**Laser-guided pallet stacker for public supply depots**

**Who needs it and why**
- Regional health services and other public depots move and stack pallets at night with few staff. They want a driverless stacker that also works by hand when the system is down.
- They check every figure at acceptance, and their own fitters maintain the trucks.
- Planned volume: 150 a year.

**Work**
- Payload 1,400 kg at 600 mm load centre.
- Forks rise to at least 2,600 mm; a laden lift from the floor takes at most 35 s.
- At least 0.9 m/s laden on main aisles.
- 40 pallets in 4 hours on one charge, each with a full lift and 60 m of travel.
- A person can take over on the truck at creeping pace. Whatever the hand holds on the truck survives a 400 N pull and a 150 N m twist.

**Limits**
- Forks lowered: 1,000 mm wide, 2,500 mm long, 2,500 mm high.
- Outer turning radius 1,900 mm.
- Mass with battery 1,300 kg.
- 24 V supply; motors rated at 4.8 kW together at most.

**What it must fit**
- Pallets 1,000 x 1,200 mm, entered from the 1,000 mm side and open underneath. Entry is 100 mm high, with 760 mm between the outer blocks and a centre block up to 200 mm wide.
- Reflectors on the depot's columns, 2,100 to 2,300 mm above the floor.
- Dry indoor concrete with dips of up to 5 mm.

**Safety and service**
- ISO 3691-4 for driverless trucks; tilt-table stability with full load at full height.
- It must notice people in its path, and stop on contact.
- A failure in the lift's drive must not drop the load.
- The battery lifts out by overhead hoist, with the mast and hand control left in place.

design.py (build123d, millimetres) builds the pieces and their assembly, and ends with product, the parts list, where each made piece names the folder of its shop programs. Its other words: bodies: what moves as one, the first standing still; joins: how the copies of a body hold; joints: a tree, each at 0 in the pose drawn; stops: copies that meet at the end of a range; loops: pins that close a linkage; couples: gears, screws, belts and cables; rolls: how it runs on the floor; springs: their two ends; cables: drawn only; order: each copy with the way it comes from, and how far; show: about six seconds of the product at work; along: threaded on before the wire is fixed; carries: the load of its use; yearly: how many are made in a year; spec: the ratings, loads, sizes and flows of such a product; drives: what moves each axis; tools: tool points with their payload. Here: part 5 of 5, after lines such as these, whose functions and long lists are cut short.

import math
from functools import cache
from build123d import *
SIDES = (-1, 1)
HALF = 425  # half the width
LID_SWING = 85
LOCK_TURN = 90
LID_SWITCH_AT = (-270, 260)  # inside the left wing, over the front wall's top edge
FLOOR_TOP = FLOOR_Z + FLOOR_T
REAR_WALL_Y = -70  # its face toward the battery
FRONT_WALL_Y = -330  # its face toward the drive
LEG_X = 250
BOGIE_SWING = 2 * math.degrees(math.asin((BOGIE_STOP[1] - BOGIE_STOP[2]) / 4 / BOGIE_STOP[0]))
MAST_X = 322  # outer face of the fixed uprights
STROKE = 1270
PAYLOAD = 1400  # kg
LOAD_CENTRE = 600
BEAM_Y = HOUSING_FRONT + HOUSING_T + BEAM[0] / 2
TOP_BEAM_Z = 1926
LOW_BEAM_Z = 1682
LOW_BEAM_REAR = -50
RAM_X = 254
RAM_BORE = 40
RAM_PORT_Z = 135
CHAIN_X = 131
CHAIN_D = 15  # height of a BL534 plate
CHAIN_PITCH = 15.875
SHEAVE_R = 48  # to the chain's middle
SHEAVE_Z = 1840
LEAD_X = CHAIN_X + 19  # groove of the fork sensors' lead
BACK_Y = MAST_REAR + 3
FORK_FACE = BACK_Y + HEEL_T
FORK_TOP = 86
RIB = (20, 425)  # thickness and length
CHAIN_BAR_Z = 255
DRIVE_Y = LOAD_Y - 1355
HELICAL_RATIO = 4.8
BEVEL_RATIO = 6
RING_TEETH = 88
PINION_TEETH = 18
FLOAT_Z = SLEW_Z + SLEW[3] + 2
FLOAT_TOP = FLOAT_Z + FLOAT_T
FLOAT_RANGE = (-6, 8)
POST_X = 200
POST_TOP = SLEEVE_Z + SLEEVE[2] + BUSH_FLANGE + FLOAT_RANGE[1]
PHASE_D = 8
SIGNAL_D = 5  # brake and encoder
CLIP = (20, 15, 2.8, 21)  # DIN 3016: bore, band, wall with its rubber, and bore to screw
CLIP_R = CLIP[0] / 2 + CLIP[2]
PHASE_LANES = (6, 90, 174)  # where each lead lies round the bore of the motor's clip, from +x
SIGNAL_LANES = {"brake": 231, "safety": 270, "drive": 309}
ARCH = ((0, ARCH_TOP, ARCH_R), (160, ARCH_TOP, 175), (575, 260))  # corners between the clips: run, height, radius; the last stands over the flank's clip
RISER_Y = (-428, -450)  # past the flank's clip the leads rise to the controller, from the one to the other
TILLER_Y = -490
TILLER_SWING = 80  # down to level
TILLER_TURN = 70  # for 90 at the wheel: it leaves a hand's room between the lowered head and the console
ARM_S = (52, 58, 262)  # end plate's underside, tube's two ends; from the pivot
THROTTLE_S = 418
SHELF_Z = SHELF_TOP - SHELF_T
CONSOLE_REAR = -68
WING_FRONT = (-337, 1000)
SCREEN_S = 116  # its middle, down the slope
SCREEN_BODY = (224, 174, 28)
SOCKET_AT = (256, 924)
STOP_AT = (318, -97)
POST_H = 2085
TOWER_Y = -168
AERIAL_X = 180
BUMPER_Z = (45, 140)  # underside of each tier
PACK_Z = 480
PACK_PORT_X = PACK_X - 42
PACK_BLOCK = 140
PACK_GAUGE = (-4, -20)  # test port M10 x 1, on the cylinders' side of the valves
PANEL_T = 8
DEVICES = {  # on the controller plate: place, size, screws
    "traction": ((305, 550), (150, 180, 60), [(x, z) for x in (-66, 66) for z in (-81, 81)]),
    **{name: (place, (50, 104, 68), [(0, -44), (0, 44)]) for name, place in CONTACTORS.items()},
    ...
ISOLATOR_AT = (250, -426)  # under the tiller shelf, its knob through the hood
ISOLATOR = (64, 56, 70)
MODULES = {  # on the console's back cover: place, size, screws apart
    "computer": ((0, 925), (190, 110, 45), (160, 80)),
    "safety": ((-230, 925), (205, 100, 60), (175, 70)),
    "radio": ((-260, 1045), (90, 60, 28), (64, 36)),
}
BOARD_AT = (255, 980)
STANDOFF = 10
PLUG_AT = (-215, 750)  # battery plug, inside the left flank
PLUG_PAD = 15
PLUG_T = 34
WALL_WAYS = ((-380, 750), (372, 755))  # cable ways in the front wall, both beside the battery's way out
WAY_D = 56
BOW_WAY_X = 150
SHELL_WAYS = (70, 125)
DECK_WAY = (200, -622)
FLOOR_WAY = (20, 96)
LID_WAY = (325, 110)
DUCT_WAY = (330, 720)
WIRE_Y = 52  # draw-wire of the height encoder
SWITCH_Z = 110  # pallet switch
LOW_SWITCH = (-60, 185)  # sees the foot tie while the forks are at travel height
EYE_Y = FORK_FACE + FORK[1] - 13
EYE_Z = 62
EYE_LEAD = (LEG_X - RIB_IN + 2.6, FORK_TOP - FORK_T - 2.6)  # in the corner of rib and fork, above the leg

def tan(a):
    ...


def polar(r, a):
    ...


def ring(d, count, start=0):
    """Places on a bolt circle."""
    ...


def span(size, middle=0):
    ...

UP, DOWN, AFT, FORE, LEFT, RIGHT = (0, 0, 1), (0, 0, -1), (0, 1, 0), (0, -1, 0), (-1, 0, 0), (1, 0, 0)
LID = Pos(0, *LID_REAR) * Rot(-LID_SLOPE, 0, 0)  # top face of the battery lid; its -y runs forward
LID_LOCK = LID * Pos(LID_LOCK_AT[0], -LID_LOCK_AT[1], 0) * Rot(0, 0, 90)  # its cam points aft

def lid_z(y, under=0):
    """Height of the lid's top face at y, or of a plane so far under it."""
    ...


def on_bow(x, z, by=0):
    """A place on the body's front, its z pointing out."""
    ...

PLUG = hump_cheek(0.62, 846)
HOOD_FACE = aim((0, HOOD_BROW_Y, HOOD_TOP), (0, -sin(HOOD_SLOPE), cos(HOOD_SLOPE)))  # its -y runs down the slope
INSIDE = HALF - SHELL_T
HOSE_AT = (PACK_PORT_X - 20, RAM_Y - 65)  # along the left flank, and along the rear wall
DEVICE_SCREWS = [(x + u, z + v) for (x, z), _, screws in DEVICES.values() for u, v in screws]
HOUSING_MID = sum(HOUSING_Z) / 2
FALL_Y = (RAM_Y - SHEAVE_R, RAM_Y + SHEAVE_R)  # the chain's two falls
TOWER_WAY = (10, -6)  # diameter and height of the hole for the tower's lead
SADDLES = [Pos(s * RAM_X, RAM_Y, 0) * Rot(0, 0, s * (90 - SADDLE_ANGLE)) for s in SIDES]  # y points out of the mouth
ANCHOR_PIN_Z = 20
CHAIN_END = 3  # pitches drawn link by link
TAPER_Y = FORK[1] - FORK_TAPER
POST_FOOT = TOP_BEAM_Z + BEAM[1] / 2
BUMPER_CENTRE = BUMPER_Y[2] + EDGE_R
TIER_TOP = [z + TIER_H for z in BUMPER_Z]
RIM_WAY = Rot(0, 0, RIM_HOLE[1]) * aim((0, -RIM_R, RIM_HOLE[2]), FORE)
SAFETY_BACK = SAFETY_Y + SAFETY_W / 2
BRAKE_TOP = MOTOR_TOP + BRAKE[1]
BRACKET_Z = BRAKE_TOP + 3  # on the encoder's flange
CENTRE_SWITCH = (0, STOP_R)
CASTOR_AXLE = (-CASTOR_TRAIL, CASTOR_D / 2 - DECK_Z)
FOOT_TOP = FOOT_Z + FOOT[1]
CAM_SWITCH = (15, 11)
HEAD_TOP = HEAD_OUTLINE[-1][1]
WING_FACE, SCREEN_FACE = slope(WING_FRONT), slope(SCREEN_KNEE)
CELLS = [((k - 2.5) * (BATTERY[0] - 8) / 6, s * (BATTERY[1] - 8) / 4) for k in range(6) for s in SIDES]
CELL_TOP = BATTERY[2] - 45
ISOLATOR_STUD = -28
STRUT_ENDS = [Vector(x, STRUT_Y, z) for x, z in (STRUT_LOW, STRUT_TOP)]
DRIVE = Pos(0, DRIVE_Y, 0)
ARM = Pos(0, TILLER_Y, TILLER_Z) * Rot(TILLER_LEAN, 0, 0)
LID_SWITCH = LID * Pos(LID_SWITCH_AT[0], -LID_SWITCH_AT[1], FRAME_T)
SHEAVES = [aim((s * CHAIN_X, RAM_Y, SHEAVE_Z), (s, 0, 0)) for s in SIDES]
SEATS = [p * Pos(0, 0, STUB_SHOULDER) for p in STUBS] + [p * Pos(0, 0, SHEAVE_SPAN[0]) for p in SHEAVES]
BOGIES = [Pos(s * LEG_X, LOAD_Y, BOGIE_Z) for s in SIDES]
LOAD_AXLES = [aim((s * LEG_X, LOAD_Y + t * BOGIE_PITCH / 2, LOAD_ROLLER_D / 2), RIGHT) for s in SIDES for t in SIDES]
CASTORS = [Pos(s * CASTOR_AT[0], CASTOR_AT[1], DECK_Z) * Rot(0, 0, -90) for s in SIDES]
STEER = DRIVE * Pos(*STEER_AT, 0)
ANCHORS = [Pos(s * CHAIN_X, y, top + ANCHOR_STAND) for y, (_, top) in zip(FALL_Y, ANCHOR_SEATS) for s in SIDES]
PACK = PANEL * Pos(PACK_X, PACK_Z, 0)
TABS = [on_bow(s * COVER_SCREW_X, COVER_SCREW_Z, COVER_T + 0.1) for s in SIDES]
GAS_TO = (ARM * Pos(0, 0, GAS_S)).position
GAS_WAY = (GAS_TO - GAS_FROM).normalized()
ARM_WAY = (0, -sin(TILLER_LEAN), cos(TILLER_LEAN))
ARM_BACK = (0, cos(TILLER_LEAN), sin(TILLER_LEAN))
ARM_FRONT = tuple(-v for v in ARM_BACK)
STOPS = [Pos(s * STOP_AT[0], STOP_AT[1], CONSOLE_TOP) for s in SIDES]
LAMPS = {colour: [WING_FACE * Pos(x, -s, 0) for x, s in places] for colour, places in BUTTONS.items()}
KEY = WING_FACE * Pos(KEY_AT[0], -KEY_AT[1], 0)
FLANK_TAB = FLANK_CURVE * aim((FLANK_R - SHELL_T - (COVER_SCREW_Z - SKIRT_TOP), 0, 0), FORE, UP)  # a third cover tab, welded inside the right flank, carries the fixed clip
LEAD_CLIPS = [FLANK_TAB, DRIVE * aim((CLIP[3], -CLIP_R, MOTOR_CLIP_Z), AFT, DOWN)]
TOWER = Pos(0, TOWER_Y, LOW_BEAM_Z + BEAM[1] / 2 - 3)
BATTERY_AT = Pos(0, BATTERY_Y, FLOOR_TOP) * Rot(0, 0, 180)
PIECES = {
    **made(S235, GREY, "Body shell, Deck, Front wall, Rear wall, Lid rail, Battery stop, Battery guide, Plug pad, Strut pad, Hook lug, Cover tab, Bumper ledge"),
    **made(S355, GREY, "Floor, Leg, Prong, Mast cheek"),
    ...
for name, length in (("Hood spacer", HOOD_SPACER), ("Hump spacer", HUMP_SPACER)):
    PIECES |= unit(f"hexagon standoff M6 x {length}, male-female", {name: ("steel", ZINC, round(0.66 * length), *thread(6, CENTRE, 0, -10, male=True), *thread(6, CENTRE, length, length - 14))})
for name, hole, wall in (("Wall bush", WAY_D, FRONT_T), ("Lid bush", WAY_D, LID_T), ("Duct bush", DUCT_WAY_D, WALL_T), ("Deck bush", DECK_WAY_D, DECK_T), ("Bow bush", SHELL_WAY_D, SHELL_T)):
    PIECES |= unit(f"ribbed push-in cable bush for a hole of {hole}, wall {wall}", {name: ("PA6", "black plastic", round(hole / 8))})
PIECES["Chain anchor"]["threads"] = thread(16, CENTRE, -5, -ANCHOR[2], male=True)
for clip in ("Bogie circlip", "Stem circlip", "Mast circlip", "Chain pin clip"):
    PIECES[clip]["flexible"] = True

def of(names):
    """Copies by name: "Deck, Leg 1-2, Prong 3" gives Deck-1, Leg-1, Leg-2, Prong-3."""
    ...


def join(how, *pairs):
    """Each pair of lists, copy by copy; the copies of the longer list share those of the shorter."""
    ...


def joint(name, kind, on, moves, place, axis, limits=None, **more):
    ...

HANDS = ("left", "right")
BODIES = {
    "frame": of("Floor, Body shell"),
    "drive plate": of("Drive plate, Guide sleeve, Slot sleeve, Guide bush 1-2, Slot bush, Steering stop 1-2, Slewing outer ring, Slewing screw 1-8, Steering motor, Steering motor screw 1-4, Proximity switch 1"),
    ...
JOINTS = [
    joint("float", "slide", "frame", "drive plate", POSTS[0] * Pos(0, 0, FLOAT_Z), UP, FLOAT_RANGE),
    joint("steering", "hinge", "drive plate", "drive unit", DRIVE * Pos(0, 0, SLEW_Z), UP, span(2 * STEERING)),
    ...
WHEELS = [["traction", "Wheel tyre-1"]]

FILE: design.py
for k, hand in enumerate(HANDS):
    axles = f"{2 * k + 1}-{2 * k + 2}"
    BODIES |= {
        f"{hand} bogie": of(f"Bogie link {axles}, Roller axle {axles}, Load roller bearings {axles}, Bogie stop {axles}, Axle screw {4 * k + 1}-{4 * k + 4}"),
        f"{hand} castor": of(f"Castor fork {k + 1}"),
        f"{hand} castor wheel": of(f"Castor wheel {k + 1}"),
        f"{hand} sheave": of(f"Sheave {k + 1}, Mast bearing outer {k + 9}"),
    }
    JOINTS += [
        joint(f"{hand} bogie", "hinge", "frame", f"{hand} bogie", BOGIES[k], RIGHT, span(2 * BOGIE_SWING)),
        joint(f"{hand} castor", "hinge", "frame", f"{hand} castor", CASTORS[k], UP),
        joint(f"{hand} castor wheel", "hinge", f"{hand} castor", f"{hand} castor wheel", CASTORS[k] * Pos(CASTOR_AXLE[0], 0, CASTOR_AXLE[1]), LEFT),
        joint(f"{hand} sheave", "hinge", "inner mast", f"{hand} sheave", SHEAVES[k], RIGHT),
    ]
    WHEELS.append([f"{hand} castor wheel", f"Castor wheel-{k + 1}"])
for k, place in enumerate(LOAD_AXLES, 1):
    BODIES[f"load roller {k}"] = of(f"Load roller {k}")
    JOINTS.append(joint(f"load roller {k}", "hinge", f"{HANDS[k > 2]} bogie", f"load roller {k}", place, LEFT))
    WHEELS.append([f"load roller {k}", f"Load roller-{k}"])
for k, place in enumerate(SEATS[:8], 1):
    BODIES[f"guide roller {k}"] = of(f"Guide roller {k}, Mast bearing outer {k}")
    JOINTS.append(joint(f"guide roller {k}", "hinge", "carriage" if k > 4 else "inner mast", f"guide roller {k}", place, RIGHT))

JOINS = [
    *join("weld", ("Leg 1-2", "Floor"), ("Prong 1-4", "Leg 1-2"), ("Front wall", "Floor"), ("Front wall", "Leg 1-2"), ("Rear wall", "Floor"), ("Mast cheek 1-2", "Floor"), ("Mast cheek 1-2", "Rear wall"),
          ("Battery stop 1-2, Battery guide 1-2", "Floor"), ("Deck, Lid rail", "Front wall"), ("Battery stop 1-2, Strut pad, Lid rail", "Rear wall"),
          ("Deck, Front wall, Rear wall, Floor, Battery guide 1-2, Plug pad, Hook lug 1-2, Cover tab 1-3, Bumper ledge", "Body shell")),
    *join("weld", ("Guide sleeve, Slot sleeve", "Drive plate"), ("Lid rib, Hinge bar", "Battery lid")),
    *join("weld", ("Mast pad 1-2", "Outer upright 1-2"), ("Head housing 1-2", "Outer upright 1-2"), ("Cable duct 1-2", "Outer upright 1-2"), ("Low beam", "Outer upright 1-2"),
          ("Top beam", "Head housing 1-2"), ("Low beam", "Head housing 1-2"), ("Tower bracket", "Low beam"),
          ("Post back, Post sleeve, Aerial pad", "Top beam"), ("Post sleeve", "Post back")),
    *join("weld", ("Upright cap 1-2", "Inner upright 1-2"), ("Roller stub 1-4", "Inner upright 1-2"), ("Mast head", "Inner upright 1-2"), ("Foot tie", "Inner upright 1-2"), ("Sheave hanger 1-4", "Mast head")),
    *join("weld", ("Heel beam, Roller plate 1-2, Chain bar, Guard 1-2", "Carriage plate"), ("Roller plate 1-2, Heel gusset 1-2, Fork 1-2, Fork rib 1-4, Guard 1-2", "Heel beam"),
          ("Roller plate 1-2, Heel gusset 1-2", "Chain bar"), ("Roller stub 5-8", "Roller plate 1-2"), ("Fork nose 1-2", "Fork 1-2"), ("Fork rib 1-4", "Fork 1-2"), ("Eye tab 1-2", "Fork 1-2"), ("Guard collar 1-2", "Guard 1-2")),
    *join("weld", ("Tiller stem, Tiller ear 1-2", "Tiller foot"), ("Turn collar", "Tiller stem"), ("Arm cheek 1-2, Arm tube", "Arm plate"), ("Head core", "Arm tube")),
    *join("weld", ("Console side 1-2", "Console floor"), ("Console side 1-2, Left wing, Right wing, Centre panel", "Console frame"), ("Left wing, Right wing", "Console side 1-2"),
          ("Left wing, Right wing", "Centre panel"), ("Left wing, Right wing", "Wing cheek 1-2")),
    *join("weld", ("Tier rim 1-2", "Low tier, Top tier"), ("Bumper side 1-2, Bumper post 1-2", "Low tier"), ("Bumper side 1-2, Bumper post 1-2, Safety bracket", "Top tier")),
    *join("press", ("Mast bearing inner 1-10", "Roller stub 1-8, Sheave pin 1-2"), ("Bogie pin 1-2", "Prong 1, Prong 3"), ("Sheave pin 1-2", "Sheave hanger 1, Sheave hanger 3"),
          ("Mast bearing outer 1-10", "Guide roller 1-8, Sheave 1-2"), ("Chain keeper 1-4", "Sheave hanger 1, Sheave hanger 3"), ("Chain keeper 1-4", "Sheave hanger 2, Sheave hanger 4"),
          ("Guide bush 1-2", "Guide sleeve"), ("Slot bush", "Slot sleeve"), ("Screen stud 1-4", "Centre panel"), ("Mast dowel 1-4", "Mast pad 1-2"), ("Mast dowel 1-4", "Mast cheek 1-2"), ("Stem bearing outer 1-2", "Tiller hub"),
          ("Stem bearing inner 1-2", "Tiller stem"), ("Hinge bush 1-2", "Tiller ear 1-2"), ("Low gas pin", "Tiller ear 1-2"), ("Hinge pin", "Arm cheek 1-2"),
          ("Top gas pin", "Arm tube"), ("Thrust pad 1-8", "Roller stub 1-8"), ("Board standoff 1-4", "Back cover"), ("Clip nut", "Lead bracket"),
          ("Wall bush 1-2", "Front wall"), ("Duct bush", "Rear wall"), ("Lid bush", "Battery lid"), ("Deck bush", "Deck"), ("Bow bush 1-2", "Body shell")),
    *join("press", ("Traction encoder hub", "Traction rotor")),  # the hub grips by a clamp ring of its own
    *join("glue", ("Pivot cover", "Hump cover"), ("Pocket lid 1-2", "Hood"), ("Left hook, Right hook", "Red cover"), ("Contact edge 1-2", "Tier rim 1-2")),
    *join("snap", ("Bogie circlip 1-2", "Bogie pin 1-2"), ("Mast circlip 1-2", "Sheave pin 1-2"), ("Stem circlip", "Tiller stem"), ("Chain pin clip 1-4", "Chain pin 1-4"),
          ("Hole plug", "Hump cover"), ("Grommet", "Top beam"), ("Lid grip", "Battery lid")),
]

STOPS_AT = [
    {"joint": "float", "at": FLOAT_RANGE[0], "between": of("Guide bush 1, Guide post 1")},
    {"joint": "float", "at": FLOAT_RANGE[1], "between": of("Guide bush 2, Spring cap 1")},
    {"joint": "mast", "at": 0, "between": of("Lift rod 1, Lift cylinder 1")},
    {"joint": "mast", "at": STROKE, "between": of("Lift rod 1, Lift cylinder 1")},
    *({"joint": "tiller turn", "at": s * TILLER_TURN, "between": of(f"Turn collar, Turn stop {k}")} for k, s in enumerate(SIDES, 1)),
    *({"joint": "tiller", "at": end, "between": of("Arm plate, Tiller ear 1")} for end in (0, TILLER_SWING)),
    {"joint": "lid", "at": 0, "between": of("Battery lid, Lid rail")},
    {"joint": "lid", "at": LID_SWING, "between": of("Lid strut rod, Lid strut tube")},
    *({"joint": f"{hand} bogie", "at": s * BOGIE_SWING, "between": of(f"Bogie stop {k}, Prong {k}")} for hand, k in zip(HANDS, (1, 3)) for s in SIDES),
]
COUPLES = [
    {"follows": "pinion", "drive": "steering", "ratio": -RING_TEETH / PINION_TEETH, "between": of("Steering pinion, Ring gear")},
    {"follows": "layshaft", "drive": "traction", "ratio": BEVEL_RATIO, "between": of("Gearbox layshaft, Gearbox output"), "unit": True},
    {"follows": "rotor", "drive": "layshaft", "ratio": -HELICAL_RATIO, "between": of("Gearbox input, Gearbox layshaft"), "unit": True},
    {"follows": "forks", "drive": "mast", "ratio": 1, "cable": True},
]

# Order of assembly


def put(names, way=None, travel=150, **more):
    return {"put": [names] if names[0] == "@" else of(names), **({"from": tuple(way), "travel": travel} if way else {}), **more}


def group(name, *steps):
    return {"group": name, "steps": list(steps)}


def out(place, sign=1):
    """The way that a place's z points."""
    return tuple(Plane(place).z_dir * sign)


def sides(left, right, travel=150):
    return put(left, LEFT, travel), put(right, RIGHT, travel)


def stubs(first):
    return sides(f"Roller stub {first}-{first + 1}", f"Roller stub {first + 2}-{first + 3}", 200)


def rollers(first):
    """Each of four stubs takes a roller with its bearing, pressed on by the inner ring, then shim and pad."""
    steps = []
    for k, way in enumerate((LEFT, LEFT, RIGHT, RIGHT), first):
        steps += [group(f"roller {k}", put(f"Guide roller {k}"), put(f"Mast bearing inner {k}, Mast bearing outer {k}", tuple(-v for v in way), 60)),
                  *(put(name, way, 200) for name in (f"@roller {k}", f"Pad shim {k}", f"Thrust pad {k}"))]
    return steps


def bogie(k):
    axles, screws = f"{2 * k - 1}-{2 * k}", lambda n: f"Axle screw {4 * k - n - 2}, Axle screw {4 * k - n}"
    return [group(f"bogie {k}", put(f"Bogie link {2 * k - 1}"), put(f"Roller axle {axles}", RIGHT), put(f"Load roller {axles}, Load roller bearings {axles}", RIGHT), put(f"Bogie link {2 * k}", RIGHT),
                  put(screws(1), FORE, 30), put(screws(0), AFT, 30)),
            put(f"@bogie {k}", DOWN), put(f"Bogie pin {k}", LEFT, 170), put(f"Bogie circlip {k}", RIGHT, 40), *sides(f"Bogie stop {2 * k - 1}", f"Bogie stop {2 * k}", 40)]


def cylinder(k):
    """It comes in between the uprights, moves outward into its saddle and drops on its tenon."""
    mouth = Plane(SADDLES[k - 1]).y_dir
    return [put(f"Lift cylinder {k}, Lift rod {k}", path=[(0, 0, 10), tuple(mouth * 70), (0, 200, 0)]), put(f"Cylinder strap {k}", path=[(0, 0, -100), tuple(mouth * 100), (0, 200, 0)]),
            put(f"Strap screw {2 * k - 1}-{2 * k}", DOWN, 60)]


def sheave(k):
    inward, outward = (RIGHT, LEFT) if k == 1 else (LEFT, RIGHT)
    return [group(f"sheave {k}", put(f"Sheave {k}"), put(f"Mast bearing inner {k + 8}, Mast bearing outer {k + 8}", inward, 60), put(f"Sheave spacer {k}", outward, 60), put(f"Sheave washer {k}", inward, 60)),
            put(f"@sheave {k}", FORE), put(f"Sheave pin {k}", inward, 90), put(f"Mast circlip {k}", outward, 30)]


WING_OUT = out(WING_FACE)
ORDER = [  # Each weldment is finished bare, then coated with its seats and threads masked; only then do bearings, bushes and sensors go in
    # Chassis and wheels
    put("Floor"), put("Leg 1-2", DOWN), put("Prong 1-4", DOWN), put("Front wall", FORE), put("Rear wall", UP, 900), put("Mast cheek 1-2", UP, 900), put("Battery stop 1-2, Battery guide 1-2, Strut pad", UP, 900), put("Deck", FORE, 400),
    put("Body shell", FORE, 800), put("Plug pad, Lid rail", UP), put("Hook lug 1-2", UP, 400), put("Cover tab 1-2", UP, 700), put("Cover tab 3", LEFT, 100), put("Bumper ledge", FORE, 200),
    *bogie(1), *bogie(2),
    put("Castor plate 1-2, Castor fork 1-2, Castor wheel 1-2", DOWN, 200), put("Castor screw 1-8", DOWN, 200), put("Guide post 1-2", UP, 800), put("Post washer 1-2", DOWN, 250), put("Post bolt 1-2", DOWN, 250),
    put("Height encoder", UP, 900), put("Encoder screw 1-2", UP, 900), put("Height switch", FORE, 60),
    put("Wall bush 1-2, Duct bush", FORE, 40), put("Deck bush", UP, 40), put("Bow bush 1-2", out(on_bow(BOW_WAY_X, 0)), 40),
    # Mast and carriage
    group("outer mast", put("Top beam"), put("Head housing 1-2", FORE, 200), put("Low beam", AFT, 200), put("Outer upright 1-2", AFT, 200), *sides("Mast pad 1, Cable duct 1", "Mast pad 2, Cable duct 2", 50),
          put("Tower bracket", FORE), put("Post back", AFT), put("Post sleeve", FORE), put("Aerial pad", UP),
          put("Lock nut 1-2", UP, 400), put("Chain anchor 1-2", UP, 400), put("Anchor nut 1-2", DOWN, 60)),
    put("@outer mast", UP, 900), put("Mast shim 1-2", AFT), *sides("Mast bolt 1-4", "Mast bolt 5-8"), *sides("Mast dowel 1-2", "Mast dowel 3-4"),
    *cylinder(1), *cylinder(2), put("Burst valve 1-2", path=[(0, -80, 0), (0, 0, 900)]),
    group("inner mast",
          group("coated inner mast", put("Mast head"), put("Inner upright 1-2", AFT), put("Upright cap 1-2", UP), put("Foot tie", FORE), put("Sheave hanger 1-4", FORE), *stubs(1)),
          put("@coated inner mast"), *rollers(1), *sheave(1), *sheave(2),
          group("carriage",
                group("coated carriage", put("Heel beam"), put("Carriage plate", UP), put("Roller plate 1-2", FORE, 200), *stubs(5), put("Chain bar", FORE, 200), put("Heel gusset 1-2", FORE, 200),
                      put("Fork rib 1-4", AFT), put("Fork 1-2", UP, 800), put("Fork nose 1-2", DOWN), put("Eye tab 1-2", DOWN),
                      *[step for k, way in ((1, LEFT), (2, RIGHT)) for step in (group(f"guard {k}", put(f"Guard {k}"), put(f"Guard collar {k}", DOWN, 250)), put(f"@guard {k}", way))]),
                put("@coated carriage"), put("Photocell 1-2", FORE, 40), put("Pallet sensor", FORE),
                *rollers(5), put("Lock nut 3-4", UP, 500), put("Chain anchor 3-4", UP, 550), put("Anchor nut 3-4", DOWN, 250), put("Encoder screw 3", DOWN, 250)),
          put("@carriage", DOWN, 700)),
    put("@inner mast", UP, 2000), put("Rod screw 1-2", UP),
    put("Lift chain 1-2", FORE, 200), put("Lift chain end 1-2", AFT, 200), put("Chain pin 1-2", path=[(-30, 0, 0), (0, -200, 0)]), put("Chain pin 3-4", path=[(-30, 0, 0), (0, 0, 500), (0, 400, 0)]), put("Chain pin clip 1-2", path=[(0, 0, 15), (0, -200, 0)]), put("Chain pin clip 3-4", UP, 30),
    *sides("Chain keeper 3-4", "Chain keeper 1-2", 80),
    # Hydraulics and drive unit
    put("Power pack", path=[(45, -4, 0), (0, 0, 750)]), put("Wall bolt 1-2", FORE, 400), put("Slack switch", FORE, 400),
    group("drive unit", put("Gearbox, Gearbox input, Gearbox layshaft, Gearbox output"), put("Wheel centre, Wheel tyre", LEFT), put("Wheel bolt 1-5", LEFT), put("Ring gear", UP), put("Slewing inner ring, Slewing outer ring", UP),
          group("drive plate", put("Drive plate"), put("Guide sleeve, Slot sleeve", DOWN), put("Guide bush 1, Slot bush, Proximity switch", DOWN), put("Guide bush 2, Steering stop 1-2", UP)),
          put("@drive plate", UP), put("Slewing screw 1-8", UP), put("Traction motor, Traction rotor", UP, 200), put("Motor bolt 1-6", UP, 350), put("Stop finger", AFT), put("Finger bolt 1-2", UP, 350),
          put("Brake, Brake disc", UP), put("Traction encoder, Traction encoder hub", UP),
          group("lead bracket", put("Lead bracket"), put("Clip nut", FORE, 60)), put("@lead bracket", UP), put("Brake screw 1-3", UP), put("Lead clip 2", AFT, 200), put("Clip screw 2", AFT, 200),
          put("Steering motor, Steering shaft", UP, 350), put("Steering motor screw 1-4", UP, 300), put("Steering pinion", DOWN, 320), put("Pinion washer", DOWN, 300), put("Pinion screw", DOWN, 320)),
    put("@drive unit", UP, 900), put("Drive spring 1-2", UP, 600), put("Spring cap 1-2", UP, 600), put("Cap bolt 1-2", UP, 600),
    # Supply and controllers
    group("controllers", put("Controller plate"), put("Traction controller, Contactor 1-4, Main fuse, Drive fuses, Branch fuses, Precharge relay, Steering drive, Converter, Horn", FORE), put(f"Device screw 1-{len(DEVICE_SCREWS)}", FORE)),
    put("@controllers", path=[(0, -12, 0), (0, 0, 500)]), put("Plate screw 1-4", path=[(0, -90, 0), (0, 0, 500)]),
    # Tiller: its stem is pressed in and its sensor fitted on the bench
    group("shelf", put("Tiller shelf"),
          group("hub", put("Tiller hub"), put("Stem bearing inner 1, Stem bearing outer 1", DOWN, 40), put("Stem bearing inner 2, Stem bearing outer 2", UP, 40), put("Turn stop 1-2", UP, 40),
                group("foot", put("Tiller foot"), put("Tiller stem", DOWN), put("Tiller ear 1-2", UP), put("Turn collar", DOWN, 200), *sides("Hinge bush 1", "Hinge bush 2", 60)),
                put("@foot", UP, 200), put("Stem circlip", DOWN)),
          put("@hub", UP), put("Hub screw 1-4", DOWN), put("Tiller sensor, Tiller sensor hub", DOWN), put("Sensor screw 1-2", DOWN), put("Set screw", FORE),
          put("Isolator", DOWN),
          *(put(name, UP) for name in ("Isolator screw 1-2", "Isolator knob", "Hood prop", "Hood spacer 1-2, Hump spacer 1-2", "Hood buffer")), put("Hump filler", AFT), put("Filler screw 1-2", UP)),
    put("@shelf", FORE, 400), put("Wall bolt 3-6", FORE, 400),
    put("Lead clip 1", out(FLANK_TAB), 250), put("Clip screw 1", out(FLANK_TAB), 250),  # with the wheel straight ahead and the motor's leads untwisted
    put("Gas spring rod, Gas spring tube", tuple(GAS_WAY), 200), put("Low gas pin", LEFT),
    group("arm", group("coated arm", put("Arm plate"), put("Arm cheek 1-2", out(ARM, -1)), put("Arm tube", ARM_WAY), put("Head core", ARM_WAY)), put("@coated arm"), put("Travel switch", out(ARM, -1))),
    put("@arm", ARM_WAY, 250), put("Hinge pin, Top gas pin", LEFT), *sides("Arm cover 1", "Arm cover 2"), *sides("Arm screw 1-2", "Arm screw 3-4"),
    group("back shell", put("Back shell"), put("Keypad", ARM_BACK), put("Keypad screw 1-4", ARM_BACK), put("Throttle, Belly switch", ARM_FRONT), put("Keypad screw 5-6", ARM_FRONT)),
    put("@back shell", ARM_BACK), put("Front shell", ARM_FRONT), put("Shell screw 1-4", ARM_BACK),
    group("console", put("Console floor"), put("Console frame", AFT), *sides("Console side 1", "Console side 2"),
          group("centre panel", put("Centre panel"), put("Screen stud 1-4", out(SCREEN_FACE), 30)), put("@centre panel", UP, 350), put("Wing cheek 1-2", UP, 350), put("Left wing, Right wing", UP, 350),
          put("Touch screen, Screen glass", path=[out(SCREEN_FACE, -40), (0, 250, 0)]), put("Screen nut 1-4", out(SCREEN_FACE, -1), 15), put("Lid switch", out(LID), 20),
          put("Green button 1-2, White button, Amber button, Red button 1-2, Key switch", WING_OUT), put("Button nut 1-7", out(WING_FACE, -1), 50),
          put("Emergency stop 1-2, Emergency stop head 1-2", UP), put("Button nut 8-9", DOWN, 55),
          put("Socket panel", FORE), put("Charging socket", FORE), put("Socket screw 1-2", AFT, 300),
          group("back cover", put("Back cover"), put("Board standoff 1-4", AFT), put("Computer, Safety controller, Radio, IO board", FORE), put("Module screw 1-12", AFT), put("Board screw 1-4", FORE)),
          put("@back cover", AFT), put("Console screw 5-12", AFT),
          group("lid", put("Battery lid"), put("Lid rib, Hinge bar", DOWN), put("Lid bush", out(LID, -1)), put("Lid grip, Lid lock", out(LID)), put("Lid lock nut", out(LID, -1))),
          put("@lid", out(LID, -1)), put("Console screw 1-4", out(LID, -1))),
    # Scanners and bumper
    put("Grommet", UP, 260), put("Tower base, Green tier, Amber tier, Red tier", path=[(0, 0, 12), (0, -200, 0)]),
    put("Navigation scanner, Scanner window", UP), put("Post screw 1-4", AFT), put("Aerial", UP, 400),
    group("bumper", put("Low tier"), put("Tier rim 1", FORE), put("Bumper post 1-2", UP), put("Top tier", UP), put("Tier rim 2", FORE), *sides("Bumper side 1", "Bumper side 2"), put("Safety bracket", UP),
          put("Contact edge 1-2", FORE), put("Safety scanner, Safety scanner hood, Safety scanner cap", UP, 200), put("Safety screw 1-2", AFT, 350)),
    put("@bumper", FORE, 400), put("Bumper screw 1-4", UP, 60),
    # With the lid swung up, the battery lifts out, and the console's back cover faces clear of the cylinders: the harness is plugged in through it then
    put("Lid strut rod, Lid strut tube", UP, 600), put("Strut screw 1", FORE, 60), put("Battery plug", RIGHT), put("Plug screw 1-2", RIGHT),
    put("Battery tray, Battery cells", UP, 800), put("Battery clamp 1-2", UP, 250), put("Clamp screw 1-2", AFT, 60),
    put("@console", path=[(0, 0, 110), (900, 0, 0)]), put("Fixed leaf 1-2, Moving leaf 1-2", RIGHT), put("Hinge screw 1-8", RIGHT), put("Strut screw 2", AFT, 60),
    put("Lid lock cam", path=[out(LID, -34), (0, -18, 0), (0, 0, 18), (0, -450, 0)], turn={"at": tuple(LID_LOCK.position), "axis": out(LID), "angle": LOCK_TURN}),
    # Hood and hump cover go on, and come off, with the tiller in place
    group("hood", put("Hood"), put("Pocket lid 1-2", out(HOOD_FACE), 250)), put("@hood", path=[(0, 0, 240), (0, -500, 0)]),
    group("hump", put("Hump cover"), put("Pivot cover", FORE), put("Hole plug", out(PLUG))), put("@hump", path=[(0, 0, 3), (0, -450, 0)]),
    *(put(f"Cover {name} {k}", UP, 100) for k in ("1-2", "5-6") for name in ("washer", "screw")),
    group("red cover", put("Red cover"), put("Left hook", RIGHT, 100), put("Right hook", LEFT, 100)),
    put("@red cover", path=[(0, 0, 13), (0, -500, 0)]), *[put(f"Cover {name} {k}", out(p), 250) for k, p in enumerate(TABS, 3) for name in ("washer", "screw")],
]


# Chains; and the cables and hoses. Their plugs, lugs, ties and hose ends are left undrawn

SHEATH, PLUS, HOSE = "black rubber", "red rubber", "#202020 rubber"
GALLERY_Y = -371  # the harness runs along the front wall here
LOOP = (-275, 560)  # and hangs in a loop inside the right flank, which gives the lid its swing
CONSOLE_LANE = (-112, 1005)  # leads cross behind the screen here
WAY_Y = (LID * Pos(0, -LID_WAY[1], 0)).position.Y
LANES = iter([*ring(38, 18), *ring(25, 12), *ring(12.6, 6)])  # each lead's place in the harness
SAFETY_TERMINALS = iter([(u, v) for v in (-30, 0, 30) for u in range(-80, 81, 16)])
SOCKETS = {  # the IO board's keyed JST XH sockets
    **{f"button {k}": (12 * k - 60, 40) for k in range(1, 6)}, "centre": (27, 40),
    **{name: (x, -40) for name, x in (("supply", -48), ("horn", -36), ("valve", -24), ("pump", -12), ("tower", 4), ("bus", 21), ("forks", 40))},
}


def cable(d, finish, *way):
    """Straight runs between rounded corners (x, y, z[, radius]). A body's name says what carries the points after it; a corner of radius 0 hangs free."""
    body, points = "frame", []
    for item in way:
        if isinstance(item, str):
            body = item
        else:
            x, y, z, radius, *_ = *item, 3.03 * d
            points.append((body, Vector(x, y, z), radius))
    runs = [(b[1] - a[1]).normalized() for a, b in zip(points, points[1:])]
    through = [(*points[0][:2], runs[0])]
    for (body, corner, radius), come, go in zip(points[1:], runs, runs[1:]):
        reach = radius * tan(come.get_angle(go) / 2)
        for p, heading in ((corner - come * reach, come), (corner + go * reach, go)):
            if radius and (p - through[-1][1]).length > 0.5:
                through.append((body, p, heading))
    through.append((*points[-1][:2], runs[-1]))
    return {"d": d, "finish": finish, "through": [[body, tuple(p), tuple(heading)] for body, p, heading in through]}


def spot(place, x, y, z):
    return (place * Pos(x, y, z)).position


def terminal(name, u, v, out_to, proud=0):
    """From the face of a device on the controller plate, straight out to y."""
    (x, z), size, _ = DEVICES[name]
    return [(x + u, FRONT_WALL_Y - PANEL_T - size[2] - proud, z + v), (x + u, out_to, z + v)]


def loop(u, v):
    """A lane of the harness: down the hanging loop, and up through the lid into the console."""
    x, y, low = WALL_WAYS[1][0] + u, WAY_Y - v, LOOP[1] + v
    r, top = (y - LOOP[0] - v) / 2, lid_z(WAY_Y)
    return [(x, LOOP[0] + v, low, r), (x, y, low, r), (x, y, low + 90, 0), (LID_WAY[0] + u, y, top - 70, 0), "lid", (LID_WAY[0] + u, y, top + 50 + v)]


def trunk(*start):
    """From a start in the drive bay, along the gallery, through the front wall and into the loop."""
    (u, v), last = next(LANES), Vector(start[-1])
    x, z = WALL_WAYS[1][0] + u, WALL_WAYS[1][1] + v
    if last.X > ISOLATOR_AT[0] - ISOLATOR[0]:
        rise = [(x, last.Y, last.Z)] * (last.X < WALL_WAYS[1][0] - WAY_D / 2) + [(x, last.Y, z)]
    else:
        rise = [(last.X, last.Y, 705)] * (last.Z < 680) + [(last.X + 30, GALLERY_Y - u, z), (x, GALLERY_Y - u, z)]
    return [*start, *rise, (x, LOOP[0] + v, z), *loop(u, v)]


def flank(*start):
    """From a start on the rear wall, forward along the right flank and into the loop."""
    (u, v), last = next(LANES), Vector(start[-1])
    return [*start, (INSIDE - 10, last.Y, last.Z), (INSIDE - 10, LOOP[0] + v, last.Z), *loop(u, v)]


def under_strut(x, z):
    """Up and along the rear wall, between the battery stops and the lid's strut."""
    y = REAR_WALL_Y - 5
    return [(x, y, z - 70), (x, y, z), (HALF - 55, y, z), (HALF - 55, y, z + 340)]


def to_board(name):
    x, z = (a + b for a, b in zip(BOARD_AT, SOCKETS[name]))
    return [(x, CONSOLE_LANE[0] - 20, z), (x, CONSOLE_REAR - STANDOFF - 6, z)]


def to_module(name, u, v):
    (x, z), size, _ = MODULES[name]
    return [(x + u, CONSOLE_REAR - size[2] - 34, z + v), (x + u, CONSOLE_REAR - size[2], z + v)]


def to_safety():
    return to_module("safety", *next(SAFETY_TERMINALS))


def duct(k):
    """Lane k from inside the right head housing, down the duct and through the rear wall."""
    x, y = MAST_X + 3.5 + 6 * (k % 2), 4 + 7 * (k // 2)
    z = DUCT_WAY[1] + y - 8
    return [(295, -40, HOUSING_MID), (295, y, HOUSING_MID), (x, y, HOUSING_MID), (x, y, z), (x, REAR_WALL_Y - 34, z)]


def over_sheave(x):
    return ["inner mast", *((x, y, SHEAVE_Z + SHEAVE_R, SHEAVE_R) for y in FALL_Y)]


def arch(lane):
    """One lead of the bundle: up through the motor's clip, over in a free arch whose whole length takes the steering's twist, and down through the flank's clip."""
    end, start = (spot(clip, 0, CLIP[3], CLIP_R) for clip in LEAD_CLIPS)
    across = Vector(end.X - start.X, end.Y - start.Y)
    bends = [*ARCH[:-1], (across.length, *ARCH[-1])]
    line = [start, *(Vector(start.X, start.Y, z) + across.normalized() * run for run, z, _ in bends), end]
    inward = lane.dot(across.normalized())
    aside, hinge = lane - across.normalized() * inward, Vector(UP).cross(across).normalized()
    normals = [hinge.cross(b - a).normalized() for a, b in zip(line, line[1:])]
    turns = [(*(corner + aside + (a + b) * (inward / (1 + a.dot(b)))), r - inward) for corner, a, b, (*_, r) in zip(line[1:], normals, normals[1:], bends)]
    return [start + lane + (0, 0, CLIP[1] / 2), "frame", *turns, end + aside + normals[-1] * inward + (0, 0, CLIP[1] / 2)]


def steered_lead(d, angle, start, climb, foot):
    """From a start on the drive unit, inward between the heights of climb, through the arch, and round to the foot (x, z) of its riser."""
    way = arch(Vector(*polar((CLIP[0] - d) / 2, angle)))
    (x, y, z), first, last = spot(DRIVE, *start), way[0], way[-1]
    return ["drive unit", (x, y, z), (x, y, climb[0]), (first.X, first.Y, climb[1]), *way, (last.X, last.Y, foot[1]), (foot[0], RISER_Y[0], foot[1])]


def phase_lead(k):
    stud, corner = terminal("traction", 26 * k, 50, RISER_Y[1], 8)
    return cable(PHASE_D, "orange rubber", *steered_lead(PHASE_D, PHASE_LANES[k], (16 - 16 * k, 92, 515), (610, 620), (stud[0], 405)), corner, stud)


def safety_lead(lane, start, climb, x, low):
    """From the brake or the encoder, by the harness, to the safety controller."""
    return cable(SIGNAL_D, SHEATH, *trunk(*steered_lead(SIGNAL_D, SIGNAL_LANES[lane], start, climb, (x, low)), (x, RISER_Y[1], 560)), *to_safety())


def behind(place, depth):
    """Out of the back of a switch on the console."""
    return ["lid", spot(place, 0, 0, -depth), spot(place, 0, 0, -depth - 22)]


def button_lead(k, place):
    y, z = CONSOLE_LANE
    across = [(-195, y, z + 5 * k - 12), (120, y, z + 5 * k - 12)] if place.position.X < 0 else []
    return cable(4, SHEATH, *behind(place, 42), *across, *to_board(f"button {k}"))


def fork_lead(s):
    x, z, inner = s * EYE_LEAD[0], EYE_LEAD[1], s * (LEG_X - 81)
    return cable(4, SHEATH, "carriage", SPLICE, (SPLICE[0], SPLICE[1], 205), (x, 62 + 4 * s - 4, 205 if s < 0 else 150), (x, 62, z), (x, FORK_FACE + RIB[1] - 70, z), (inner, FORK_FACE + RIB[1] - 10, z - 3),
                 (inner, FORK_FACE + RIB[1] + 6, z - 3), (inner, FORK_FACE + RIB[1] + 40, EYE_Z + 3), (inner, FORK_FACE + TAPER_Y - 40, EYE_Z + 3), (s * LEG_X, EYE_Y - 90, EYE_Z), (s * LEG_X, EYE_Y - 36, EYE_Z))


def bumper_lead(start, hole, k, d=4):
    u, v = polar(5, 120 * k)
    way = on_bow(BOW_WAY_X, SHELL_WAYS[hole])
    deck = (DECK_WAY[0] + u, DECK_WAY[1] + v)
    drive_bay = [*start, spot(way, u, v, 26), spot(way, u, v, -24), (*deck, SHELL_WAYS[hole] + v), (*deck, 480), (140 + u, -470 + v, 560)]
    return cable(d, SHEATH, *trunk(*drive_bay), *to_safety())


def to_socket(u, v):
    x, z = SOCKET_AT[0] + u, SOCKET_AT[1] + v
    return [(x, WING_FRONT[0] + 90, z), (x, WING_FRONT[0] + 43, z)]


def post(k):
    return spot(BATTERY_AT, CELLS[k][0] + 34, CELLS[k][1], CELL_TOP + 14)


SPLICE = (LEAD_X + 12, 62, CHAIN_BAR_Z - 15)
PLUG_X = PLUG_PAD + PLUG_T / 2 - INSIDE
POLES = (PLUG_AT[1] + 16, PLUG_AT[1] - 16)
STUD_Z = SHELF_Z + ISOLATOR_STUD
STEER_TOP = spot(STEER, 0, 0, FLOAT_TOP + 246)
PUMP_POSTS = [spot(PACK, s * 22, 240, 78) for s in SIDES]
BUTTON_PLACES = [p for colour, places in LAMPS.items() if colour != "white" for p in places]
HOSE_Y = HOSE_AT[1]
HOSE_R = 75
HEAD_SPLICE = (10, 10, 290)  # joins the leads of belly switch and travel switch into one


def from_plug(z):
    """From the battery plug's fixed half, through the front wall and over the pump motor."""
    return [(PLUG_X, PLUG_AT[0] - 80, z), (PLUG_X, -380, z), (-250, -380, z), (-170, ISOLATOR_AT[1], z)]


def to_pump(k):
    post, y = PUMP_POSTS[k], -412 - 14 * k
    return [(-215, y, 700), (-215, y, post.Z + 60), post + (0, 0, 60), post]


def down_tiller(x):
    """From the head, down the arm and through the stem."""
    return [spot(ARM, x, 18, 200), spot(ARM, x, 17, 70), "tiller foot", spot(ARM, x, 19, 0), (x, TILLER_Y, FOOT_TOP + 14), "frame", *trunk((x, TILLER_Y, 742))]


# Rails
#   Battery, 24 V 210 Ah, 225 A while lifting on the move and 360 at peak: 70 mm2 by plug (350 A), isolator (400 A, struck by hand) and main fuse (355 A) to two line contactors in series (400 A each).
#     Traction controller, by a fuse of 200 A and 35 mm2 (80 A, 200 at peak): three 16 mm2 phases to the motor, one lead to the encoder.
#     Pump motor, by a fuse of 160 A, the pump contactor and 35 mm2 (125 A).
#     Steering drive, by a fuse of 30 A: a motor lead, an encoder lead, and the tiller sensor's lead.
#     Ahead of the line contactors: the precharge relay (fuse 5 A), which fills the drives' capacitors before they close;
#       and the charging socket (80 A, fuse 100 A, 16 mm2), dead until the charge contactor closes. The charger's own 24 V feeds that coil through the socket's auxiliary contacts,
#       so the truck charges with its key off, and with a flat battery too. All minus leads end on the traction controller's B-; the frame carries no current.
#   Control, 24 V 8 A, from the converter, which is fed by a fuse of 15 A ahead of the line contactors and is turned on by the key switch:
#     IO board: outputs for pump contactor, lowering valve, horn and the tower's three tiers, their gates driven at 5 V; inputs for five buttons.
#     Computer: screen, radio and its aerial, navigation scanner, and the safety controller's state. CAN joins it to tiller keypad, height encoder, IO board, traction controller and steering drive.
#     Safety controller, 32 of its 40 inputs. On two channels each (28): two emergency stops, safety scanner, two contact edges, key switch (hand or automatic), belly switch, tiller's travel switch,
#       traction encoder (speed and direction), steering encoder, height switch, lid switch, slack switch and the charger's pilot. On one each (4): the white reset button, and the mirror contacts of line and charge contactors.
#       15 of its 20 outputs: two line contactors' coils, precharge relay, the brake (2 A), a contact in the lowering valve's lead, to each drive its logic supply and two channels of safe torque off,
#       and four that pick the scanner's field by mode, speed and steering angle.
#       By hand it allows 0.3 m/s, and only with the tiller 55 to 80 degrees from upright, where the belly switch leads the bumper. The scanner's field stays live, 200 beyond the contact edges, for a laden stop of 80.
#       Forks first in automatic, or with the forks above 270, it also allows 0.3 m/s. With a charger plugged in or the lid up, the line contactors stay open.
#       The empty carriage makes 17 bar and the inner mast alone 6: under 9 the chains are going slack, and it shuts the lowering valve.
#       A scanner trip is a watched ramp, then torque off and brake, with the contactors closed; a stop button, a contact edge or a failed ramp also opens both of them.
CABLES = [
    *(cable(CHAIN_D, "#b9bcc0 steel", spot(ANCHORS[k], 0, 0, ANCHOR_PIN_Z + CHAIN_END * CHAIN_PITCH), *over_sheave(s * CHAIN_X), "carriage", spot(ANCHORS[k + 2], 0, 0, ANCHOR_PIN_Z + CHAIN_END * CHAIN_PITCH))
      for k, s in enumerate(SIDES)),
    # The fork sensors' lead runs beside the right chain
    cable(4, SHEATH, "carriage", SPLICE, (*SPLICE[:2], 330), (LEAD_X, FALL_Y[1], 440), "inner mast", *over_sheave(LEAD_X)[:0:-1], "frame", (LEAD_X, FALL_Y[0], 1712), (290, FALL_Y[0], 1712), *flank(*duct(0)), *to_board("forks")),
    cable(1, "steel", (0, WIRE_Y, FLOOR_TOP + 96), "carriage", (0, WIRE_Y, CHAIN_BAR_Z - 3)),
    *map(fork_lead, SIDES),
    cable(4, SHEATH, "carriage", SPLICE, (*SPLICE[:2], 215), (110, BACK_Y - 24, SWITCH_Z), (9, BACK_Y - 24, SWITCH_Z)),
    # Hoses, EN 857 2SC DN 6
    cable(14, HOSE, (PACK_PORT_X, FRONT_WALL_Y, PACK_Z), (PACK_PORT_X, -250, PACK_Z, HOSE_R), (HOSE_AT[0], -250, RAM_PORT_Z, HOSE_R), (*HOSE_AT, RAM_PORT_Z, HOSE_R), (-RAM_X - 13, HOSE_Y, RAM_PORT_Z)),
    cable(14, HOSE, (13 - RAM_X, HOSE_Y, RAM_PORT_Z), (RAM_X - 13, HOSE_Y, RAM_PORT_Z)),
    # Battery rail
    *(cable(15, finish, post(k), (post(k).X + 10, post(k).Y - 5, z), (post(k).X + 10, REAR_WALL_Y - 10, z), (PLUG_X, REAR_WALL_Y - 10, z), (PLUG_X, PLUG_AT[0] + 75, z)) for k, z, finish in zip((-1, -2), POLES, (PLUS, SHEATH))),
    cable(15, PLUS, *from_plug(POLES[0]), (ISOLATOR_AT[0] - 44, ISOLATOR_AT[1], STUD_Z)),
    cable(15, SHEATH, *from_plug(POLES[1]), (110, ISOLATOR_AT[1], POLES[1]), (279, -455, 690), *terminal("traction", -26, 50, -455, 8)[::-1]),
    cable(15, PLUS, (ISOLATOR_AT[0] + 44, ISOLATOR_AT[1], STUD_Z), (DEVICES["fuse"][0][0] + 35, ISOLATOR_AT[1], STUD_Z), *terminal("fuse", 35, 0, ISOLATOR_AT[1])[::-1]),
    cable(15, PLUS, *terminal("fuse", -35, 0, -453), *terminal("first line", 0, 13, -453)[::-1]),
    cable(15, PLUS, *terminal("first line", 0, -13, -453), *terminal("second line", 0, 13, -453)[::-1]),
    cable(15, PLUS, *terminal("second line", 0, -13, -470), *terminal("drive fuses", 22, -25, -470)[::-1]),
    cable(11, PLUS, *terminal("drive fuses", 22, 25, -475), *terminal("traction", -52, 50, -475, 8)[::-1]),
    cable(11, PLUS, *terminal("drive fuses", 0, 25, -441), *terminal("pump", 0, 13, -441)[::-1]),
    cable(11, PLUS, *terminal("pump", 0, -13, -456), (110, -456, 700), *to_pump(1)),
    cable(11, SHEATH, *terminal("traction", -26, 50, -462, 8), (220, -420, 700), *to_pump(0)),
    cable(8, PLUS, *terminal("fuse", -35, 0, -415), *terminal("branches", 30, 16, -415)[::-1]),
    cable(4, PLUS, *terminal("branches", -30, -16, -388), (-14, -388, 600), (-14, -388, 415), *terminal("precharge", -15, 0, -388)[::-1]),
    cable(4, PLUS, *terminal("precharge", 15, 0, -425), *terminal("second line", 0, -13, -425)[::-1]),
    # Charging
    cable(8, PLUS, *terminal("branches", 30, -16, -432), *terminal("charge", 0, 13, -432)[::-1]),
    cable(8, PLUS, *trunk(*terminal("charge", 0, -13, -442)), *to_socket(-13, 0)),
    cable(4, SHEATH, *trunk(*terminal("charge", 16, 0, -412, -14)), *to_safety()),
    cable(8, SHEATH, *trunk(*terminal("traction", -26, 50, -431, 8)), *to_socket(13, 0)),
    cable(4, SHEATH, *trunk(*terminal("charge", -16, 0, -418, -14)), *to_socket(4, 10)),
    cable(4, SHEATH, "lid", *to_socket(-4, -10)[::-1], (200, -170, 900), *to_safety()),
    # Traction and steering. The six leads of the steered motor, its brake and its encoder are robot cable: class 6 strands, rated for a twist of 180 degrees a metre each way in bends of 7.5 diameters
    *map(phase_lead, range(3)),
    cable(SIGNAL_D, SHEATH, *steered_lead(SIGNAL_D, SIGNAL_LANES["drive"], (10, -15, BRAKE_TOP + 26), (617, 632), (318, 385)), *terminal("traction", 10, -48, RISER_Y[1], 12)[::-1]),
    *(cable(d, SHEATH, "drive plate", STEER_TOP + (u, 0, 0), STEER_TOP + (u, 0, 45), "frame", (-125 + u, -470, 640), *terminal("steering", u, 45, -420)[::-1]) for d, u in ((8, -10), (5, 10))),
    cable(8, PLUS, *terminal("drive fuses", -22, 25, -414), *terminal("steering", -30, 45, -414)[::-1]),
    cable(8, SHEATH, *terminal("traction", -26, 50, -440, 8), (230, -425, 428), (-70, -404, 428), *terminal("steering", 0, -45, -404)[::-1]),
    cable(5, SHEATH, (0, TILLER_Y + 28, SHELF_Z - 12), (0, -410, SHELF_Z - 12), *terminal("steering", 30, 45, -410)[::-1]),
    # Control rail and CAN
    cable(6, PLUS, *terminal("branches", -30, 0, -412), *terminal("converter", 20, 35, -412)[::-1]),
    cable(6, SHEATH, *terminal("steering", 0, -45, -398), *terminal("converter", 0, -35, -398)[::-1]),
    cable(4, SHEATH, *trunk(*terminal("converter", 28, 15, -412)), *behind(KEY, 45)[:0:-1]),
    cable(6, SHEATH, *trunk(*terminal("converter", 0, 35, -414)), *to_board("supply")),
    cable(6, SHEATH, *trunk(*terminal("converter", -20, 35, -414)), *to_safety()),
    cable(6, SHEATH, "lid", *to_safety()[::-1], *to_module("computer", -72, 0)),
    cable(4, SHEATH, "lid", *to_safety()[::-1], *to_module("computer", -72, 30)),
    cable(4, SHEATH, "lid", *to_module("computer", 72, 30)[::-1], *to_board("bus")),
    cable(4, SHEATH, *trunk(*terminal("traction", 28, -48, -425, 12)), *to_module("computer", 72, -30)),
    cable(4, SHEATH, *terminal("traction", -28, -48, -425, 12), (230, -425, 440), (60, -390, 440), *terminal("steering", 30, -45, -392)[::-1]),
    cable(5, SHEATH, "tiller", spot(ARM, 0, 25, 315), spot(ARM, 0, 8, 315), spot(ARM, -2.7, 8, 270), *down_tiller(-2.7), *to_module("computer", 56, -30)),
    cable(4, SHEATH, *flank((FLOOR_WAY[0], WIRE_Y - 32, 95), (FLOOR_WAY[0], 4, 95), (FLOOR_WAY[0], -10, 89), (FLOOR_WAY[0], -112, 89), (FLOOR_WAY[0], -112, 200), *under_strut(FLOOR_WAY[0], 350)), *to_module("computer", 40, -30)),
    cable(3, SHEATH, "tiller", *(spot(ARM, x, y, z) for x, y, z in ((15, 0, THROTTLE_S - 10), (15, 0, 360), (0, 0, 315), (0, 25, 315)))),
    # Outputs and inputs of the IO board
    cable(4, SHEATH, *trunk(*terminal("horn", 0, -10, -420)), *to_board("horn")),
    cable(4, SHEATH, *trunk(spot(PACK, 30, 0, 185), spot(PACK, 30, 0, 220), (-200, -470, 600)), *to_safety()),
    cable(4, SHEATH, "lid", *to_safety()[::-1], (150, -150, 940), *to_board("valve")),
    cable(4, SHEATH, *trunk(*terminal("pump", 16, 0, -412, -14)), *to_board("pump")),
    cable(4, SHEATH, "drive plate", spot(DRIVE, *CENTRE_SWITCH, FLOAT_Z - 24), spot(DRIVE, *CENTRE_SWITCH, FLOAT_Z - 45), "frame", *trunk((220, -360, FLOAT_Z - 45), (220, -360, 590), (220, -412, 640)), *to_board("centre")),
    cable(4, SHEATH, spot(TOWER, 0, 0, -6), *((x, y, LOW_BEAM_Z + TOWER_WAY[1]) for x, y in ((0, TOWER_Y), (0, LOW_BEAM_REAR + 14), (40, LOW_BEAM_REAR + 4), (190, LOW_BEAM_REAR + 4))),
          (190, LOW_BEAM_REAR + 4, 1716), (240, -68, 1716), (290, -68, 1716), *flank(*duct(1)), *to_board("tower")),
    *(button_lead(k, place) for k, place in enumerate(BUTTON_PLACES, 1)),
    # Safety circuit: what it switches
    *(cable(5, SHEATH, *trunk(*terminal(name, -16, 0, out_to, -14)), *to_safety()) for name, out_to in (("first line", -412), ("second line", -418))),
    cable(4, SHEATH, *trunk(*terminal("precharge", 0, -12, -400)), *to_safety()),
    cable(5, SHEATH, *trunk(*terminal("traction", -10, -48, -430, 12)), *to_safety()),
    cable(5, SHEATH, *trunk(*terminal("steering", -30, 20, -394)), *to_safety()),
    safety_lead("brake", (-47, -3, BRACKET_Z), (618, 627), 376, 375),
    # and what it reads
    safety_lead("safety", (-10, -15, BRAKE_TOP + 26), (617, 632), 366, 365),
    cable(5, SHEATH, "drive plate", STEER_TOP + (0, -12, 0), STEER_TOP + (0, -12, 55), "frame", *trunk((-150, -470, 660)), *to_safety()),
    cable(4, SHEATH, *flank((LOW_SWITCH[0], REAR_WALL_Y - 18, LOW_SWITCH[1]), (LOW_SWITCH[0], -106, LOW_SWITCH[1]), (LOW_SWITCH[0], -106, 230), *under_strut(LOW_SWITCH[0], 356)), *to_safety()),
    cable(3, SHEATH, "tiller", *(spot(ARM, *p) for p in ((-10, -10, HEAD_TOP - 11), (-10, -22, HEAD_TOP - 11), (-10, -22, 365), (10, 10, 320), HEAD_SPLICE))),
    cable(3, SHEATH, "tiller", *(spot(ARM, *p) for p in ((*CAM_SWITCH, ARM_S[0] + 20), (*CAM_SWITCH, 220), HEAD_SPLICE))),
    cable(5, SHEATH, "tiller", spot(ARM, *HEAD_SPLICE), *down_tiller(2.7), *to_safety()),
    bumper_lead([(20, SAFETY_BACK, TIER_TOP[1] - 9), (20, SAFETY_BACK + 20, TIER_TOP[1] - 9), (60, -740, 135)], 1, 0, 5),
    *(bumper_lead([spot(Pos(0, BUMPER_CENTRE, z) * RIM_WAY, 0, 0, h) for h in (0, -40)], k, k + 1) for k, z in enumerate(BUMPER_Z)),
    cable(4, SHEATH, *behind(KEY, 45), (200, -165, 940), (-120, -170, 925), *to_safety()),

    cable(4, SHEATH, "lid", spot(LID_SWITCH, 0, 0, 36), spot(LID_SWITCH, 0, 0, 70), (LID_SWITCH_AT[0], -190, 915), *to_safety()),
    cable(4, SHEATH, *trunk(*(spot(PACK, *PACK_GAUGE, PACK_BLOCK + h) for h in (62, 92)), (-280, -550, 530), (-190, -470, 600)), *to_safety()),
    cable(4, SHEATH, *behind(LAMPS["white"][0], 42), *to_safety()),
    cable(5, SHEATH, *behind(STOPS[0], 46), (-STOP_AT[0], -150, 1030), *to_safety()),
    cable(5, SHEATH, *behind(STOPS[1], 46), (150, -92, 1060), (-180, -92, 1060), (-215, -130, 1020), *to_safety()),
    # Screen, radio and navigation
    cable(6, SHEATH, "lid", *(spot(SCREEN_FACE, 40, -SCREEN_S - 20, -SCREEN_BODY[2] - h) for h in (0, 52)), (40, CONSOLE_REAR - 23, 980)),
    cable(5, SHEATH, "lid", (-215, CONSOLE_REAR - 14, 1030), (-60, CONSOLE_REAR - 14, 1030), (-60, CONSOLE_REAR - 14, 980)),
    cable(5, SHEATH, (0, BEAM_Y, POST_H), (0, BEAM_Y, TOP_BEAM_Z - 6), (270, BEAM_Y, TOP_BEAM_Z - 6), *flank(*duct(2)), *to_module("computer", 56, 0)),
    cable(3, SHEATH, (AERIAL_X, BEAM_Y, POST_FOOT), (AERIAL_X, BEAM_Y, TOP_BEAM_Z), (270, BEAM_Y + 6, TOP_BEAM_Z), *flank(*duct(3)), (-160, -160, 930), (-200, -140, 1010), *to_module("radio", 0, 0)),
]

RAM_PUSH = round(0.95 * 2 * math.pi * RAM_BORE**2 / 4 / 10)  # N a bar, from both cylinders, less their seals' drag

product = {
    "name": "Laser-guided pallet stacker AGV",
    "yearly": 150,
    "pieces": PIECES,
    "bodies": BODIES,
    "joins": JOINS,
    "joints": JOINTS,
    "stops": STOPS_AT,
    "loops": [{"between": ["gas tube", "tiller"], "at": tuple(GAS_TO), "axis": RIGHT}, {"between": ["strut tube", "lid"], "at": tuple(STRUT_ENDS[1]), "axis": AFT}],
    "couples": COUPLES,
    "rolls": {"along": AFT, "wheels": WHEELS, "driven_by": "traction"},
    "springs": [{"copy": f"Drive spring-{k}", "from": ["drive plate", (s * POST_X, DRIVE_Y, FLOAT_TOP)], "to": ["frame", (s * POST_X, DRIVE_Y, POST_TOP)]} for k, s in enumerate(SIDES, 1)],
    "drives": [
        {"joint": "traction", "by": of("Traction motor, Traction rotor"), "rated": 160, "peak": 400, "speed": 500, "brake": True},
        {"joint": "steering", "by": of("Steering motor, Steering shaft"), "rated": 165, "peak": 330, "speed": 57},
        {"joint": "mast", "by": of("Lift cylinder 1, Lift rod 1"), "rated": 150 * RAM_PUSH, "peak": 160 * RAM_PUSH, "speed": 45,
         "brake": True},
    ],
    "tools": [{"on": "Fork-2", "at": (0, FORK_FACE + LOAD_CENTRE, FORK_TOP), "payload_kg": PAYLOAD}],
    "carries": [{"on": of("Fork 1-2"), "newtons": round(9.81 * PAYLOAD)}],
    "cables": CABLES,
    "order": ORDER,
    "show": [
        {"move": {"traction": 500}, "seconds": 1.2},
        {"move": {"mast": STROKE}, "seconds": 2},
        {"move": {"mast": 100}, "seconds": 1.5},
        {"move": {"traction": 0}, "seconds": 1},
        {"move": {"steering": 54, "tiller turn": 42, "tiller": 55}, "seconds": 1},
        {"move": {"steering": 0, "tiller turn": 0, "tiller": 0, "mast": 0}, "seconds": 1},
    ],
    "spec": {
        "grams": 1050000,
        "size": [880, 2205, 2245], "volts": 24, "watts": 4800,
        "loads": [{"joint": "tiller", "newtons": 400}, {"joint": "tiller turn", "newton_metres": 150}],
    },
}
